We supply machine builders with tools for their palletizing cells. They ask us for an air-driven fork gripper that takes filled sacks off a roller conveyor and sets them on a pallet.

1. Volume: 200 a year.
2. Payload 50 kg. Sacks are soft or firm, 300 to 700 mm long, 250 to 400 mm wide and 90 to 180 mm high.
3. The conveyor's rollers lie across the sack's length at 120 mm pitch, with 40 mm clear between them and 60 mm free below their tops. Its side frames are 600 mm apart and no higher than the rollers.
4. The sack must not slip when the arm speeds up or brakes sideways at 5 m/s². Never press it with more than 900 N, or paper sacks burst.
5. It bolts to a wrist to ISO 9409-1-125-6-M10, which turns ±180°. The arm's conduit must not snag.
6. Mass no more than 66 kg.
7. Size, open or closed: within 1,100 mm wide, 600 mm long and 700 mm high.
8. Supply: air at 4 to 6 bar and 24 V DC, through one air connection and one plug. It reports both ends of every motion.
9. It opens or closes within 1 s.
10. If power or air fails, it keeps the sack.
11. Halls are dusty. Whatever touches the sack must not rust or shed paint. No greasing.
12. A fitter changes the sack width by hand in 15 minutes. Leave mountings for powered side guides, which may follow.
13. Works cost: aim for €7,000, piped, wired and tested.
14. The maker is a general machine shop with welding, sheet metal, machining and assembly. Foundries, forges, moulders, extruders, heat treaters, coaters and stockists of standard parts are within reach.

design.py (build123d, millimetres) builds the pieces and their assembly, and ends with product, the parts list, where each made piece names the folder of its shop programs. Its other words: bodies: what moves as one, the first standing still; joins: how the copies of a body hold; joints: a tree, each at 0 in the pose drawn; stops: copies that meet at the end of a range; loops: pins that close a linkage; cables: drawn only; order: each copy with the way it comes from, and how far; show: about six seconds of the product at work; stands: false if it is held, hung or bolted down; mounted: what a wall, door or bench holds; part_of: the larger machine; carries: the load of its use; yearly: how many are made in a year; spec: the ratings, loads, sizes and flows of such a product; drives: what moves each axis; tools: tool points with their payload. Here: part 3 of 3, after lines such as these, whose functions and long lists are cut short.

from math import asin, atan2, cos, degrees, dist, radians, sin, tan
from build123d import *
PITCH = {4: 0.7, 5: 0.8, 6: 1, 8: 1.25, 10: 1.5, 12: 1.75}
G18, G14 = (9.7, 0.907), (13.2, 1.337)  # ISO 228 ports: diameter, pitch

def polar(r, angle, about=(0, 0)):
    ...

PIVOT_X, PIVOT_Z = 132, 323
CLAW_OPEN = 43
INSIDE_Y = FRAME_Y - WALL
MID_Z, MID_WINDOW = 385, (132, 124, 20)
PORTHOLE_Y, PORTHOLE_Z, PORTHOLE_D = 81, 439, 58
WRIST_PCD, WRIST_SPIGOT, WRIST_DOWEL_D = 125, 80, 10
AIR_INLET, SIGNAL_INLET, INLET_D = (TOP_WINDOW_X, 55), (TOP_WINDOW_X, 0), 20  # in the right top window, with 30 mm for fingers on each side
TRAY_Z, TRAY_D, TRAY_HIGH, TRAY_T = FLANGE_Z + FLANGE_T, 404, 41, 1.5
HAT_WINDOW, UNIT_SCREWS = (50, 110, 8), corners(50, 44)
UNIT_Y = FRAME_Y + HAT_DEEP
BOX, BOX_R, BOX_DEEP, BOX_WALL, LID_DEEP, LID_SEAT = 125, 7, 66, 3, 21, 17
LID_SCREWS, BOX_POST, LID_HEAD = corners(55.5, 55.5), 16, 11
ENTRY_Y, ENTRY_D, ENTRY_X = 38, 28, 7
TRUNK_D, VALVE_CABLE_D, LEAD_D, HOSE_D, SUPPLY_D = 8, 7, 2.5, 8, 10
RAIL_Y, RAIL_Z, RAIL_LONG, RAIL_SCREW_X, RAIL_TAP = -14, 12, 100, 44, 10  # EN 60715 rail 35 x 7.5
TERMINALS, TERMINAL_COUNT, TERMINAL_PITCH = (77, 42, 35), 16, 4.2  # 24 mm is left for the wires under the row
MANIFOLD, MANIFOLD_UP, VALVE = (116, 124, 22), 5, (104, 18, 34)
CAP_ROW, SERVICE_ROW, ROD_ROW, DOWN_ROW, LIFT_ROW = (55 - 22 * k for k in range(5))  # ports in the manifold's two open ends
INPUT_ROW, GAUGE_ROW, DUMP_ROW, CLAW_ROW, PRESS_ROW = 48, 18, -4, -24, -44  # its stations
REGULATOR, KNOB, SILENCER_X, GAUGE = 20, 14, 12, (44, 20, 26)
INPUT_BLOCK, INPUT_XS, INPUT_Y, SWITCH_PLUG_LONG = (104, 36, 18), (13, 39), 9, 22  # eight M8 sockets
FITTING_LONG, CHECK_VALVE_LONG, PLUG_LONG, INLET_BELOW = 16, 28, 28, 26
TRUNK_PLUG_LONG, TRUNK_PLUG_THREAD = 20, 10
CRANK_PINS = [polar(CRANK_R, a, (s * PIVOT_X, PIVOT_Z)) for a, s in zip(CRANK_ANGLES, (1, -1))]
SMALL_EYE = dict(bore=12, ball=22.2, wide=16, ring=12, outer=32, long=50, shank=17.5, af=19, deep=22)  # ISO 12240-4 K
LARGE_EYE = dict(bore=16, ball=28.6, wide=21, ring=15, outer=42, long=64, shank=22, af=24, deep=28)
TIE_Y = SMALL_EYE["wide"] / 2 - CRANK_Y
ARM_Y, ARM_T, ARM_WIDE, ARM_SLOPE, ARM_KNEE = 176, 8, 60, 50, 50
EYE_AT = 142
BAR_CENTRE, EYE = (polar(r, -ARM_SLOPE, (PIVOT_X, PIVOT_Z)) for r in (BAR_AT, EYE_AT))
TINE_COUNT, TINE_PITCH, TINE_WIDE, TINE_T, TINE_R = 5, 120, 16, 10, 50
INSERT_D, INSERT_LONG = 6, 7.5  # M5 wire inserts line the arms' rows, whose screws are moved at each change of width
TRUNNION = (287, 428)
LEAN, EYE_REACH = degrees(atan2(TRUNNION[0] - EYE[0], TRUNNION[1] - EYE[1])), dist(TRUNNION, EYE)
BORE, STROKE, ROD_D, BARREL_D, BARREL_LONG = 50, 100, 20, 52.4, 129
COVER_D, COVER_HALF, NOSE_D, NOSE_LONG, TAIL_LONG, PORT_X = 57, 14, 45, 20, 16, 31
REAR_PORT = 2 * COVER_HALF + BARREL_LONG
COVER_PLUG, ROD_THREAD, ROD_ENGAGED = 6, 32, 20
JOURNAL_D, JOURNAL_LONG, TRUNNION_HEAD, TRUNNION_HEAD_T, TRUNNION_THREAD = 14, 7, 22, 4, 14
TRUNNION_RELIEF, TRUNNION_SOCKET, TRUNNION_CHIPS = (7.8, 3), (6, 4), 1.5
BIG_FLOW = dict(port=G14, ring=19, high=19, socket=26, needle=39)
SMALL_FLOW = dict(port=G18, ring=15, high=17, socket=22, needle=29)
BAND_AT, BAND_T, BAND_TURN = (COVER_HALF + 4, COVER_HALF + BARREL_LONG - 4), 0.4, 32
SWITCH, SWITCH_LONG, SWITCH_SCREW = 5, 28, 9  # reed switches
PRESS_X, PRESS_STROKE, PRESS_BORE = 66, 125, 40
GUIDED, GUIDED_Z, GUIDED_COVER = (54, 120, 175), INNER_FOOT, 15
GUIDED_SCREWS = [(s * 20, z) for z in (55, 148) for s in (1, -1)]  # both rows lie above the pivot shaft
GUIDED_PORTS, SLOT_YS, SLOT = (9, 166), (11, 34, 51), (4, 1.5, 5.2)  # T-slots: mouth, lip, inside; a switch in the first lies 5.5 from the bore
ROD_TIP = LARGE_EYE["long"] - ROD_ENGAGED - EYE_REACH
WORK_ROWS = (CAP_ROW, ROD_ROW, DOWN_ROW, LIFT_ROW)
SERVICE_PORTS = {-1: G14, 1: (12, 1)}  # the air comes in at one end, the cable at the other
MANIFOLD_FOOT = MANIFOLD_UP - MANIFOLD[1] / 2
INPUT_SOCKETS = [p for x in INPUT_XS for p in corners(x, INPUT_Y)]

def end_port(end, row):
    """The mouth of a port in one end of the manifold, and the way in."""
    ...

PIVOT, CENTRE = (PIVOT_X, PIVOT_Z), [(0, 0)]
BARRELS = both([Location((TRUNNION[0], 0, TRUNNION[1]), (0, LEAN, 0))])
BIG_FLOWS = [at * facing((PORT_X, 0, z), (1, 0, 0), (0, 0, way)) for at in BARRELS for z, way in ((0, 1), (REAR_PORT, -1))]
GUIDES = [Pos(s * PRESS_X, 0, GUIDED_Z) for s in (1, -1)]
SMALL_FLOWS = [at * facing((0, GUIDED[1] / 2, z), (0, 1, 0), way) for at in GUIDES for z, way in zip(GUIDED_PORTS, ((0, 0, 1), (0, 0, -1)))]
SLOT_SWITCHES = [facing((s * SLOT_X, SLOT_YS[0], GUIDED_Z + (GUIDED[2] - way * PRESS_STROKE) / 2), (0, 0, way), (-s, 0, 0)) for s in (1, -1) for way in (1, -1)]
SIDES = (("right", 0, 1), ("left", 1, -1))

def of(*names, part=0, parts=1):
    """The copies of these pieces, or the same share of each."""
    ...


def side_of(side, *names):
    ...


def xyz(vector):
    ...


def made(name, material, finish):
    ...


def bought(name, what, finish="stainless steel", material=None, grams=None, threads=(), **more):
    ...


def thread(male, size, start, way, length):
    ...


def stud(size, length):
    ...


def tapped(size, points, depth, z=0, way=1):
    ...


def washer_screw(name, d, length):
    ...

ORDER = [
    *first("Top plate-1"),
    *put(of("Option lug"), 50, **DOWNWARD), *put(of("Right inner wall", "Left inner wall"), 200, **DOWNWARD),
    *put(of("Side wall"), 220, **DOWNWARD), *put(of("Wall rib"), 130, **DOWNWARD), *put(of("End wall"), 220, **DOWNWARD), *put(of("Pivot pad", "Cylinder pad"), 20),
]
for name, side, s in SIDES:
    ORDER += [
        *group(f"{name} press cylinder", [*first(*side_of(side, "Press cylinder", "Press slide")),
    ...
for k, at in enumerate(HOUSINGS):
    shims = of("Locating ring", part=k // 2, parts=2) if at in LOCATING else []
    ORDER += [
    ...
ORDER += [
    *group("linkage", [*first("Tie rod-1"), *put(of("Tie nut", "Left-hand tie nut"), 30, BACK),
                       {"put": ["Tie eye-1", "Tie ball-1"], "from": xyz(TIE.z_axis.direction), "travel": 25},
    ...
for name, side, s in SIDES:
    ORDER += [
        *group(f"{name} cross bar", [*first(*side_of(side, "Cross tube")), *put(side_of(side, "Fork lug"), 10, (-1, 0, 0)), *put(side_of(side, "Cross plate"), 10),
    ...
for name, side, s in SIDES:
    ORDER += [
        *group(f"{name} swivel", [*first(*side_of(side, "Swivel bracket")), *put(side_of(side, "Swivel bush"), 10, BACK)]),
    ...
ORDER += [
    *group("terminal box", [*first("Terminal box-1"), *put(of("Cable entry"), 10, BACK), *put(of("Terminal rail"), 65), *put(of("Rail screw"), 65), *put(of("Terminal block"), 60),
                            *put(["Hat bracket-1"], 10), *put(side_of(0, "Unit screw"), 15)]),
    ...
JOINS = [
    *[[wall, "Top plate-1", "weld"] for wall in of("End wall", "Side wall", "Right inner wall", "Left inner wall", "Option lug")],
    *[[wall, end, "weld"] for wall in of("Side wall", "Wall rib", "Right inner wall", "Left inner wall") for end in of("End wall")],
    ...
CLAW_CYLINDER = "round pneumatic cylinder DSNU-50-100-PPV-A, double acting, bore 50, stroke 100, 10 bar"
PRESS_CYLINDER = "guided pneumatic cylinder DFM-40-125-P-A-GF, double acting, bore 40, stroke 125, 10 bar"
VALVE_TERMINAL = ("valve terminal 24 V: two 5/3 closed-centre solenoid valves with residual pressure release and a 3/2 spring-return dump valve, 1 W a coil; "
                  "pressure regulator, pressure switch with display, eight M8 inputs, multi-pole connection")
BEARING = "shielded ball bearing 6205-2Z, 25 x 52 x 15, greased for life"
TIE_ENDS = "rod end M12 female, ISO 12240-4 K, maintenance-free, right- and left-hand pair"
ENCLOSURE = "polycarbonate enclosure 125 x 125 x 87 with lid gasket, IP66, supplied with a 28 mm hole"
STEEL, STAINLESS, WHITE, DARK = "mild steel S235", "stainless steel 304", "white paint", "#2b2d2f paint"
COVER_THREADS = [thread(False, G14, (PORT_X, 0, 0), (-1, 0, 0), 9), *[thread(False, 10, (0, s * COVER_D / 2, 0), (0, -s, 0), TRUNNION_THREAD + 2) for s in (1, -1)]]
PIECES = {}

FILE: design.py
for entry in (
    *[made(n, STEEL, WHITE) for n in ("Top plate", "End wall", "Side wall", "Wall rib", "Right inner wall", "Left inner wall", "Pivot pad", "Cylinder pad", "Option lug")],
    *[made(n, STEEL, DARK) for n in ("Cross tube", "Cross plate", "Fork lug")],
    made("Swivel bracket", STEEL, "zinc steel"), *[made(n, "structural steel S355", "zinc steel") for n in ("Right crank", "Left crank")],
    *[made(n, STAINLESS, "stainless steel") for n in ("Hat bracket", "Tine base", "Base lug", "Tine", "Adjusting bracket", "Press bar")],
    *[made(n, "stainless steel 303", "stainless steel") for n in ("Centring ring", "Bearing housing", "Hub", "Hub cap", "Tie rod")],
    *[made(n, "stainless steel 420", "stainless steel") for n in ("Rod pin", "Crank pin", "Trunnion screw")],
    made("Pivot shaft", "steel C45", "zinc steel"),
    *[made(n, "sintered bronze", "bronze") for n in ("Fork bush", "Swivel bush")],
    *[made(n, "aluminium 6061-T6", "aluminium") for n in ("Flange", "Tray floor", "Tray rim", "Arm", "Side plate", "Side lug", "Side rib")],
    made("Press pad", "rubber NBR", "black rubber"),
    *[bought(n, what) for n, what in (
        ("Hub dowel", "ISO2338 6x22"), ("Flange dowel", "ISO2338 6x16"), ("Wrist dowel", "ISO2338 10x24"), ("Wrist bolt", "ISO4762 M10x25"),
        ("Wrist nut", "ISO4035 M10"),  # for transport: they come off, and the bolts go into the wrist
        ("Unit screw", "ISO4762 M5x12"), ("Rail screw", "ISO7045 M4x10"), ("Housing screw", "ISO4762 M5x20"),
        ("Crank set screw", "ISO4026 M6x8"), ("Tie nut", "ISO4035 M12"), ("Hub screw", "ISO4762 M6x20"), ("Tine screw", "ISO10642 M6x20"),
        ("Rod nut", "ISO4035 M16x1.5"), ("Press cylinder screw", "ISO4762 M8x16"), ("Press bar screw", "ISO4762 M6x20"), ("Press bar nut", "ISO7040 M6"),
        ("Switch screw", "ISO4026 M3x5"))],
    washer_screw("Hat screw", 5, 8), washer_screw("Cross bar screw", 6, 16), washer_screw("Base screw", 6, 25), washer_screw("Adjusting screw", 5, 12),
    washer_screw("Swivel screw", 6, 12), washer_screw("Flange screw", 8, 25),
    bought("Thread insert", "screw-locking wire thread insert M5, 7.5 long, stainless steel with dry lubricant", material=STAINLESS,
           threads=[thread(True, (INSERT_D, PITCH[5]), (0, 0, 0), (0, 0, 1), INSERT_LONG), *tapped(5, CENTRE, INSERT_LONG)]),
    bought("Lid screw", "lid screw M4x25, A2, with a moulded head", "#ececee plastic", STAINLESS, 3, stud(4, 25)),
    bought("Bearing outer ring", BEARING, "steel", "bearing steel 100Cr6", 85), bought("Bearing inner ring", BEARING, "steel", "bearing steel 100Cr6", 45),
    bought("Locating ring", "shim ring DIN 988 42x52x1", "steel", "steel DC01"),
    *[bought(n, what, "blackened steel", "spring steel", flexible=True) for n, what in (
        ("Housing circlip", "circlip DIN 472 52x2"), ("Shaft circlip", "circlip DIN 471 25x1.2"), ("Pin circlip", "circlip DIN 471 16x1"),
        ("Crank circlip", "circlip DIN 471 30x1.5"), ("Tie circlip", "circlip DIN 471 12x1"))],
    bought("Crank key", "parallel key DIN 6885 B 8x7x20", "steel", "steel C45"),
    bought("Left-hand tie nut", "thin nut DIN 439 M12 left-hand", material=STAINLESS, threads=tapped(12, CENTRE, 6)),
    *[bought(n, TIE_ENDS, "zinc steel", "steel C45", threads=tapped(12, CENTRE, SMALL_EYE["deep"], SMALL_EYE["long"], -1))
      for n in ("Tie eye", "Left-hand tie eye")],
    bought("Tie ball", TIE_ENDS, "chrome", "bearing steel 100Cr6"),
    bought("Rod eye", "rod end SGS-M16x1.5", "zinc steel", "steel C45", threads=tapped((16, 1.5), CENTRE, LARGE_EYE["deep"], LARGE_EYE["long"], -1)),
    bought("Rod ball", "rod end SGS-M16x1.5", "chrome", "bearing steel 100Cr6"),
    bought("Cylinder front cover", CLAW_CYLINDER, "aluminium", "aluminium 6061-T6", threads=[*COVER_THREADS, thread(True, (NOSE_D, 1.5), (0, 0, -COVER_HALF - NOSE_LONG), (0, 0, 1), NOSE_LONG - 3)]),
    bought("Cylinder rear cover", CLAW_CYLINDER, "aluminium", "aluminium 6061-T6", threads=COVER_THREADS),
    bought("Cylinder barrel", CLAW_CYLINDER, "chrome", STAINLESS), bought("Cylinder nose nut", CLAW_CYLINDER, "zinc steel", STEEL, threads=tapped((NOSE_D, 1.5), CENTRE, NOSE_LONG)),
    bought("Piston rod", CLAW_CYLINDER, "chrome", STAINLESS, 560, [thread(True, (16, 1.5), (0, 0, ROD_TIP), (0, 0, 1), ROD_THREAD)]),
    bought("Press cylinder", PRESS_CYLINDER, "aluminium", "aluminium 6063-T6", 2100,
           [*[thread(False, 8, (s * GUIDED[0] / 2, y, z), (-s, 0, 0), 13) for s in (1, -1) for y, z in GUIDED_SCREWS], *[thread(False, G18, (0, GUIDED[1] / 2, z), (0, -1, 0), 7) for z in GUIDED_PORTS]]),
    bought("Press slide", PRESS_CYLINDER, "steel", "steel C45", 1300),
    bought("Claw flow valve", "one-way flow control valve GRLA-1/4-QS-8", "nickel", "brass C360", threads=stud(G14, 6)),
    bought("Claw flow valve ring", "one-way flow control valve GRLA-1/4-QS-8", "black plastic", "PBT-GF30"),
    bought("Press flow valve", "one-way flow control valve GRLA-1/8-QS-8", "nickel", "brass C360", threads=stud(G18, 6)),
    bought("Press flow valve ring", "one-way flow control valve GRLA-1/8-QS-8", "black plastic", "PBT-GF30"),
    bought("Switch band", "band clip for a reed switch on a 50 mm barrel", material="stainless spring steel 301", flexible=True),
    bought("Claw reed switch", "reed switch 24 V 0.1 A, two-wire, for a band", "black plastic", grams=6),
    bought("Press reed switch", "reed switch 24 V 0.1 A, two-wire, for a T-slot", "black plastic", grams=6, threads=[thread(False, (3, 0.5), (SWITCH / 2, 0, -SWITCH_SCREW), (-1, 0, 0), SWITCH)]),
    bought("Valve manifold", VALVE_TERMINAL, "aluminium", "aluminium 6063-T6", 800,
           [*tapped(5, UNIT_SCREWS, 12), *[thread(False, G18, *end_port(end, row), 8) for end in (1, -1) for row in WORK_ROWS],
            *[thread(False, size, *end_port(end, SERVICE_ROW), 9) for end, size in SERVICE_PORTS.items()],
            *[thread(False, G18, (s * SILENCER_X, MANIFOLD_FOOT, MANIFOLD[2] / 2), (0, 1, 0), 8) for s in (1, -1)]]),
    *[bought(n, VALVE_TERMINAL, "dark grey plastic", grams=grams) for n, grams in (("Solenoid valve", 120), ("Dump valve", 90), ("Pressure switch", 30))],
    bought("Input block", VALVE_TERMINAL, "dark grey plastic", grams=90, threads=tapped((8, 1), INPUT_SOCKETS, 8, INPUT_BLOCK[2], -1)),
    bought("Switch plug", "keyed plug M8, 3 poles, 30 V 3 A, moulded on the switch's lead", "black plastic", grams=5, threads=stud((8, 1), 6)),
    bought("Push-in fitting", "push-in fitting G1/8 for 8 mm tube", "nickel", "brass C360", threads=stud(G18, 6)),
    bought("Check valve", "check valve G1/4 with push-in socket for 10 mm tube", "nickel", "brass C360", threads=stud(G14, 6)),
    bought("Valve plug", "keyed plug M12, 17 poles, 30 V 1.5 A", "black plastic", grams=20, threads=stud((12, 1), 6)),
    bought("Silencer", "sintered silencer G1/8", "bronze", grams=10, threads=stud(G18, 6)),
    bought("Air inlet", "push-in bulkhead fitting M20 for 10 mm tube", "nickel", grams=45, threads=stud((INLET_D, 1.5), INLET_BELOW)),
    bought("Signal socket", "keyed panel feed-through M23, 19 poles, 63 V 8 A, M20 barrel", "nickel", grams=50, threads=stud((INLET_D, 1.5), INLET_BELOW)),
    bought("Trunk plug", "keyed cable plug, 19 poles, 63 V 8 A, with cord grip", "nickel", grams=35, threads=tapped((INLET_D, 1.5), CENTRE, TRUNK_PLUG_THREAD)),
    bought("Inlet nut", "lock nut M20x1.5", "nickel", "brass C360", threads=tapped((INLET_D, 1.5), CENTRE, 5)),
    bought("Terminal box", ENCLOSURE, "#ececee plastic", "PC",
           threads=[*tapped(4, LID_SCREWS, 12, BOX_DEEP, -1), *tapped(5, UNIT_SCREWS, 11), *tapped(4, [(s * RAIL_SCREW_X, RAIL_Y) for s in (1, -1)], RAIL_TAP, RAIL_Z, -1)]),
    bought("Box lid", ENCLOSURE, "#ececee plastic", "PC"),
    bought("Cable entry", "cable entry grommet, two ways, for a 28 mm hole", "grey rubber", "TPE"),
    bought("Terminal rail", "mounting rail EN 60715 35 x 7.5", "zinc steel", "galvanised steel DX51D"),
    bought("Terminal block", "sixteen feed-through rail terminals 1.5 mm2, 4.2 x 42, 24 V 6 A, with end stops", "grey plastic", "PA6", 90),
):
    PIECES.update(entry)
PIECES["Trunnion screw"]["threads"] = [thread(True, 10, (0, 0, -TRUNNION_RELIEF[1]), (0, 0, -1), TRUNNION_THREAD - TRUNNION_RELIEF[1])]


def lean(opened):
    x, z = polar(EYE_AT, opened - ARM_SLOPE, PIVOT)
    return degrees(atan2(TRUNNION[0] - x, TRUNNION[1] - z))


BODIES, JOINTS, LOOPS, STOPS, DRIVES = {"frame": []}, [], [], [], []
for name, side, s in SIDES:
    BODIES[f"{name} claw"] = [f"{name.title()} crank-1", *side_of(
        side, "Pivot shaft", "Bearing inner ring", "Shaft circlip", "Crank key", "Crank set screw", "Crank circlip", "Crank pin", "Tie circlip", "Tie ball", "Hub", "Hub dowel", "Hub cap", "Hub screw",
        "Arm", "Thread insert", "Cross tube", "Cross plate", "Cross bar screw", "Fork lug", "Fork bush", "Rod pin", "Pin circlip", "Rod ball", "Tine base", "Base lug", "Base screw", "Tine", "Tine screw",
        "Side plate", "Side lug", "Side rib", "Adjusting bracket", "Adjusting screw")]
    BODIES[f"{name} cylinder"] = side_of(side, "Cylinder front cover", "Cylinder barrel", "Cylinder rear cover", "Cylinder nose nut", "Trunnion screw",
                                         "Claw flow valve", "Claw flow valve ring", "Switch band", "Claw reed switch")
    BODIES[f"{name} rod"] = side_of(side, "Piston rod", "Rod nut", "Rod eye")
    BODIES[f"{name} press"] = side_of(side, "Press slide", "Press bar", "Press pad", "Press bar screw", "Press bar nut")
    trunnion = [s * TRUNNION[0], 0, TRUNNION[1]]
    JOINTS += [
        {"name": f"{name} claw", "type": "hinge", "on": "frame", "moves": f"{name} claw", "at": [s * PIVOT_X, 0, PIVOT_Z], "axis": [0, -s, 0], "range": [0, CLAW_OPEN]},
        {"name": f"{name} swivel", "type": "hinge", "on": "frame", "moves": f"{name} cylinder", "at": trunnion, "axis": [0, -s, 0], "range": [-0.2, round(LEAN - lean(CLAW_OPEN) + 0.2, 1)]},
        {"name": f"{name} stroke", "type": "slide", "on": f"{name} cylinder", "moves": f"{name} rod", "at": trunnion, "axis": xyz(BARRELS[side].z_axis.direction), "range": [0, STROKE]},
        {"name": f"{name} press", "type": "slide", "on": "frame", "moves": f"{name} press", "at": [s * PRESS_X, 0, GUIDED_Z], "axis": [0, 0, 1], "range": [0, PRESS_STROKE]},
    ]
    LOOPS += [{"between": [f"{name} rod", f"{name} claw"], "at": [s * EYE[0], 0, EYE[1]], "axis": [0, 1, 0]}]
    STOPS += [{"joint": f"{name} stroke", "at": 0, "between": side_of(side, "Piston rod", "Cylinder front cover")},
              {"joint": f"{name} stroke", "at": STROKE, "between": side_of(side, "Piston rod", "Cylinder rear cover")},
              *[{"joint": f"{name} press", "at": end, "between": side_of(side, "Press slide", "Press cylinder")} for end in (0, PRESS_STROKE)]]
    # At 6 bar a claw cylinder pulls 990 N and pushes 1180 N, on a lever of 119 mm (closed) to 142 mm (open).
    # Sack and press try to open a claw with 40 N m, against 140 N m.
    # The press lifts before the claws open: the tines then slide from under 50 kg with 43 N m each (friction 0.56), against 78 N m at 4 bar.
    # The press regulator is set to 3 bar: each bar lifts with 315 N and presses with 375 N, 750 N together.
    DRIVES += [{"joint": f"{name} claw", "by": side_of(side, "Cylinder barrel", "Piston rod"), "rated": 117, "peak": 140, "speed": 75},
               {"joint": f"{name} press", "by": side_of(side, "Press cylinder", "Press slide"), "rated": 315, "peak": 375, "speed": 300}]
BODIES["tie rod"] = of("Tie rod", "Tie eye", "Left-hand tie eye", "Tie nut", "Left-hand tie nut")
JOINTS += [{"name": "tie rod", "type": "hinge", "on": "right claw", "moves": "tie rod", "at": [CRANK_PINS[0][0], TIE_Y, CRANK_PINS[0][1]], "axis": [0, 1, 0], "range": [-0.2, CLAW_OPEN + 0.2]}]
LOOPS += [{"between": ["tie rod", "left claw"], "at": [CRANK_PINS[1][0], TIE_Y, CRANK_PINS[1][1]], "axis": [0, 1, 0]}]


def cable(d, finish, *course):
    """A run of straights through (body, x, y, z) corners, each bent to 3.5 diameters."""
    points = [Vector(*corner[1:]) for corner in course]
    ways = [(b - a).normalized() for a, b in zip(points, points[1:])]
    through = [[course[0][0], xyz(points[0]), xyz(ways[0])]]
    for corner, point, before, after in zip(course[1:], points[1:], ways, ways[1:]):
        cut = 3.5 * d * tan(radians(before.get_angle(after)) / 2)
        through += [[corner[0], xyz(point - before * cut), xyz(before)], [corner[0], xyz(point + after * cut), xyz(after)]]
    return {"d": d, "finish": finish, "through": [*through, [course[-1][0], xyz(points[-1]), xyz(ways[-1])]]}


def fixed(s, *points):
    return [("frame", s * x, y, z) for x, y, z in points]


def into_box(s):
    """From a hose way, between the press cylinders, through the cable entry and down on to the terminals."""
    high, deep = MID_Z + ENTRY_Y, -UNIT_Y - RAIL_Z - TERMINALS[2] + 7
    return fixed(s, (ENTRY_X, CROSSING_Y, CROSSING_Z), (ENTRY_X, -INSIDE_Y, high), (ENTRY_X, deep, high), (ENTRY_X, deep, MID_Z + RAIL_Y + TERMINALS[1] / 2))


def from_port(row, long, x, z=None):
    """Out of a fitting in the manifold's end, to the corner in front of the rear window; it climbs to z if that is given."""
    mouth, high = MANIFOLD[0] / 2 + long, MID_Z + row
    return [(mouth, PORT_Y, high), *([(mouth + 11, PORT_Y, high)] if z else []), (x, PORT_Y, z or high)]


def into_input(start, x, row, over):
    """Over the input block and into one of its plugs."""
    high = MID_Z + INPUT_ROW + row * INPUT_Y
    return [(start, PLUG_Y + over, high), (x, PLUG_Y + over, high), (x, PLUG_Y, high)]


# Air, 4 to 6 bar from the robot's arm: inlet, 10 mm tube, check valve, dump valve, supply gallery with the pressure switch.
#   One 5/3 valve works both claw cylinders, so that they cannot fight through the tie rod; the other, behind the regulator, works both presses.
#   Each cylinder has two 8 mm tubes and a one-way flow valve in each port; the exhaust leaves by the two silencers.
# 24 V DC, 0.5 A from the robot controller's fused tool supply: signal socket, trunk plug, 16-core trunk of 0.14 mm2, one rail terminal to each core,
#   16-core valve cable, valve plug. The cores are 24 V, 0 V, five outputs and nine inputs.
#   Five coils of 42 mA, each on a controller output: dump valve, claws shut and open, presses down and up; their return is the 0 V core.
#   Eight reed switches, each between 24 V and a controller input: two-core lead, switch plug, input block.
#   The pressure switch, on the ninth input, halts the cycle under 3.2 bar in the gallery, which lies behind the check valve and the dump valve.
# The robot's emergency stop cuts the outputs: the dump valve shuts off the supply and vents the gallery, and both 5/3 valves spring to their closed centre,
#   which halts a stroke and keeps the sack held. The cell's fence guards the claws.
# Before service, with the claws shut and empty and the presses down: cut the outputs, see 0 bar on the display, and push the two release buttons.
#   Each vents both sides of its pistons together, so nothing is driven.
# The leads are tied to the tubes every 100 mm; the ties are not drawn
TUBE, SHEATH = "#c9ced2 plastic", "dark grey plastic"  # tubes and leads
INLET_Z, PORT_Y, PLUG_Y = TRAY_Z + TRAY_T - INLET_BELOW, UNIT_Y + MANIFOLD[2] / 2, UNIT_Y + MANIFOLD[2] + INPUT_BLOCK[2] + SWITCH_PLUG_LONG
CROSSING_Y, CROSSING_Z, SERVICE_X, CLAW_TUBE_X, LEAD_Z = 96, 416, 128, 200, 440
PRESS_LEAD_Z = MID_Z + (CAP_ROW + SERVICE_ROW) / 2
BIG_X, SMALL_Y = PORT_X + BIG_FLOW["high"] / 2 + 1, GUIDED[1] / 2 + SMALL_FLOW["high"] / 2 + 1
CABLES = [
    cable(SUPPLY_D, TUBE, *fixed(1, *from_port(SERVICE_ROW, CHECK_VALVE_LONG, SERVICE_X), (*AIR_INLET, 436), (*AIR_INLET, INLET_Z))),
    cable(TRUNK_D, SHEATH, *fixed(1, (*SIGNAL_INLET, INLET_Z - TRUNK_PLUG_LONG), (*SIGNAL_INLET, CROSSING_Z), (SERVICE_X, CROSSING_Y, CROSSING_Z)), *into_box(1)),
    cable(VALVE_CABLE_D, SHEATH, *fixed(-1, *from_port(SERVICE_ROW, PLUG_LONG, SERVICE_X), (SERVICE_X, CROSSING_Y, CROSSING_Z)), *into_box(-1)),
]
for name, side, s in SIDES:
    def swung(*points):
        return [(f"{name} cylinder", *(BARRELS[side] * Pos(x, s * y, z)).position) for x, y, z in points]

    def to_press(row, x, z, port):
        return cable(HOSE_D, TUBE, *fixed(s, *from_port(row, FITTING_LONG, x, z), (x, SMALL_Y, z), (PRESS_X, SMALL_Y, z), (PRESS_X, SMALL_Y, GUIDED_Z + port)))

    CABLES += [
        cable(HOSE_D, TUBE, *fixed(s, *from_port(CAP_ROW, FITTING_LONG, CLAW_TUBE_X, 452), (CLAW_TUBE_X, PORTHOLE_Y, 449), (272, PORTHOLE_Y, 449)),
              *swung((30, 64, 86), (BIG_X, 0, 98), (BIG_X, 0, REAR_PORT - BIG_FLOW["socket"]))),
        cable(HOSE_D, TUBE, *fixed(s, *from_port(ROD_ROW, FITTING_LONG, CLAW_TUBE_X, 420), (CLAW_TUBE_X, PORTHOLE_Y, 429), (272, PORTHOLE_Y, 429)),
              *swung((30, 66, 52), (BIG_X, 0, 60), (BIG_X, 0, BIG_FLOW["socket"]))),
        to_press(DOWN_ROW, 126, 400, GUIDED_PORTS[1] - SMALL_FLOW["socket"]),
        to_press(LIFT_ROW, 138, 387, GUIDED_PORTS[0] + SMALL_FLOW["socket"]),
    ]
    beside = polar((BARREL_D + SWITCH) / 2, 90 - BAND_TURN)
    for k, way in enumerate((1, -1)):
        end, lane = BAND_AT[k] + way * (SWITCH_LONG - 3), 5 * k
        tip = (SLOT_SWITCHES[k] * Pos(0, 0, SWITCH_LONG / 2)).position
        CABLES += [
            cable(LEAD_D, SHEATH, *swung((*beside, end), (*beside, end + 14 * way), (-8, 50, end + 2 * way - 22 * k)),
                  *fixed(s, (262, 66 - lane, LEAD_Z), (211 - lane, 66 - lane, LEAD_Z), (211 - lane, 170 - lane, LEAD_Z), *into_input(70, INPUT_XS[k], -1, 15 - lane))),
            cable(LEAD_D, SHEATH, *fixed(s, tuple(tip), (tip.X, tip.Y, tip.Z + 10 * way), (18 + lane, tip.Y, tip.Z + 10 * way), (18 + lane, 60, PRESS_LEAD_Z), (18 + lane, 160 - lane, PRESS_LEAD_Z),
                                         (93 + lane, 160 - lane, PRESS_LEAD_Z), (93 + lane, 205, PRESS_LEAD_Z), *into_input(93 + lane, INPUT_XS[1 - k], 1, 10 + lane))),
        ]


def air(valve, size, chamber):
    """From a flow valve's socket into its cylinder's chamber."""
    return {"of": "air", "bar": 6, "in": xyz((valve * Pos(size["socket"] - 3, 0, size["high"] / 2 + 1)).position), "out": xyz(chamber.position), "bore": 2.5}


FLOWS = [*[air(valve, BIG_FLOW, at * Pos(0, 0, REAR_PORT / 2)) for valve, at in zip(BIG_FLOWS[1::2], BARRELS)],
         *[air(valve, SMALL_FLOW, at * Pos(0, 0, GUIDED[2] / 2)) for valve, at in zip(SMALL_FLOWS[1::2], GUIDES)]]


def presses(lift):
    return {"right press": lift, "left press": lift}


product = {
    "name": "Pneumatic palletizing claw gripper",
    "yearly": 200,
    "pieces": PIECES,
    "bodies": BODIES,
    "joins": JOINS,
    "joints": JOINTS,
    "loops": LOOPS,
    "stops": STOPS,
    "drives": DRIVES,
    "tools": [{"on": "Tine-3", "at": [0, 0, TINE_T], "payload_kg": 50}],  # both claws share the sack
    "cables": CABLES,
    "order": ORDER,
    "show": [{"move": {"right claw": CLAW_OPEN, **presses(PRESS_STROKE)}, "seconds": 1.2}, {"move": {"right claw": 0}, "seconds": 1},
             {"move": presses(40), "seconds": 0.8}, {"move": presses(35), "seconds": 0.6}, {"move": presses(PRESS_STROKE), "seconds": 0.5},
             {"move": {"right claw": CLAW_OPEN}, "seconds": 0.8}, {"move": {"right claw": 0, **presses(0)}, "seconds": 1.2}],
    "carries": [{"on": of("Tine"), "newtons": 490 + 750}],  # the sack and the press
    "stands": False,
    "mounted": ["Flange-1"],
    "part_of": "four-axis palletizing robot",
    "spec": {"grams": 66000, "volts": 24, "flows": FLOWS, "mates": [["Flange-1", f"PCD {WRIST_PCD}"]],
             "loads": [*[{"in": barrel, "bar": 6} for barrel in of("Cylinder barrel", "Press cylinder")],
                       {"on": "Tine-3", "newtons": 190, "way": [0, 0, -1], "at": [PRESS_X, 0, TINE_T]},
                       {"on": "Swivel bracket-1", "newtons": 1180, "way": xyz(BARRELS[0].z_axis.direction), "at": [TRUNNION[0], 0, TRUNNION[1]]},
                       {"joint": "right claw", "newton_metres": 167}]},
}
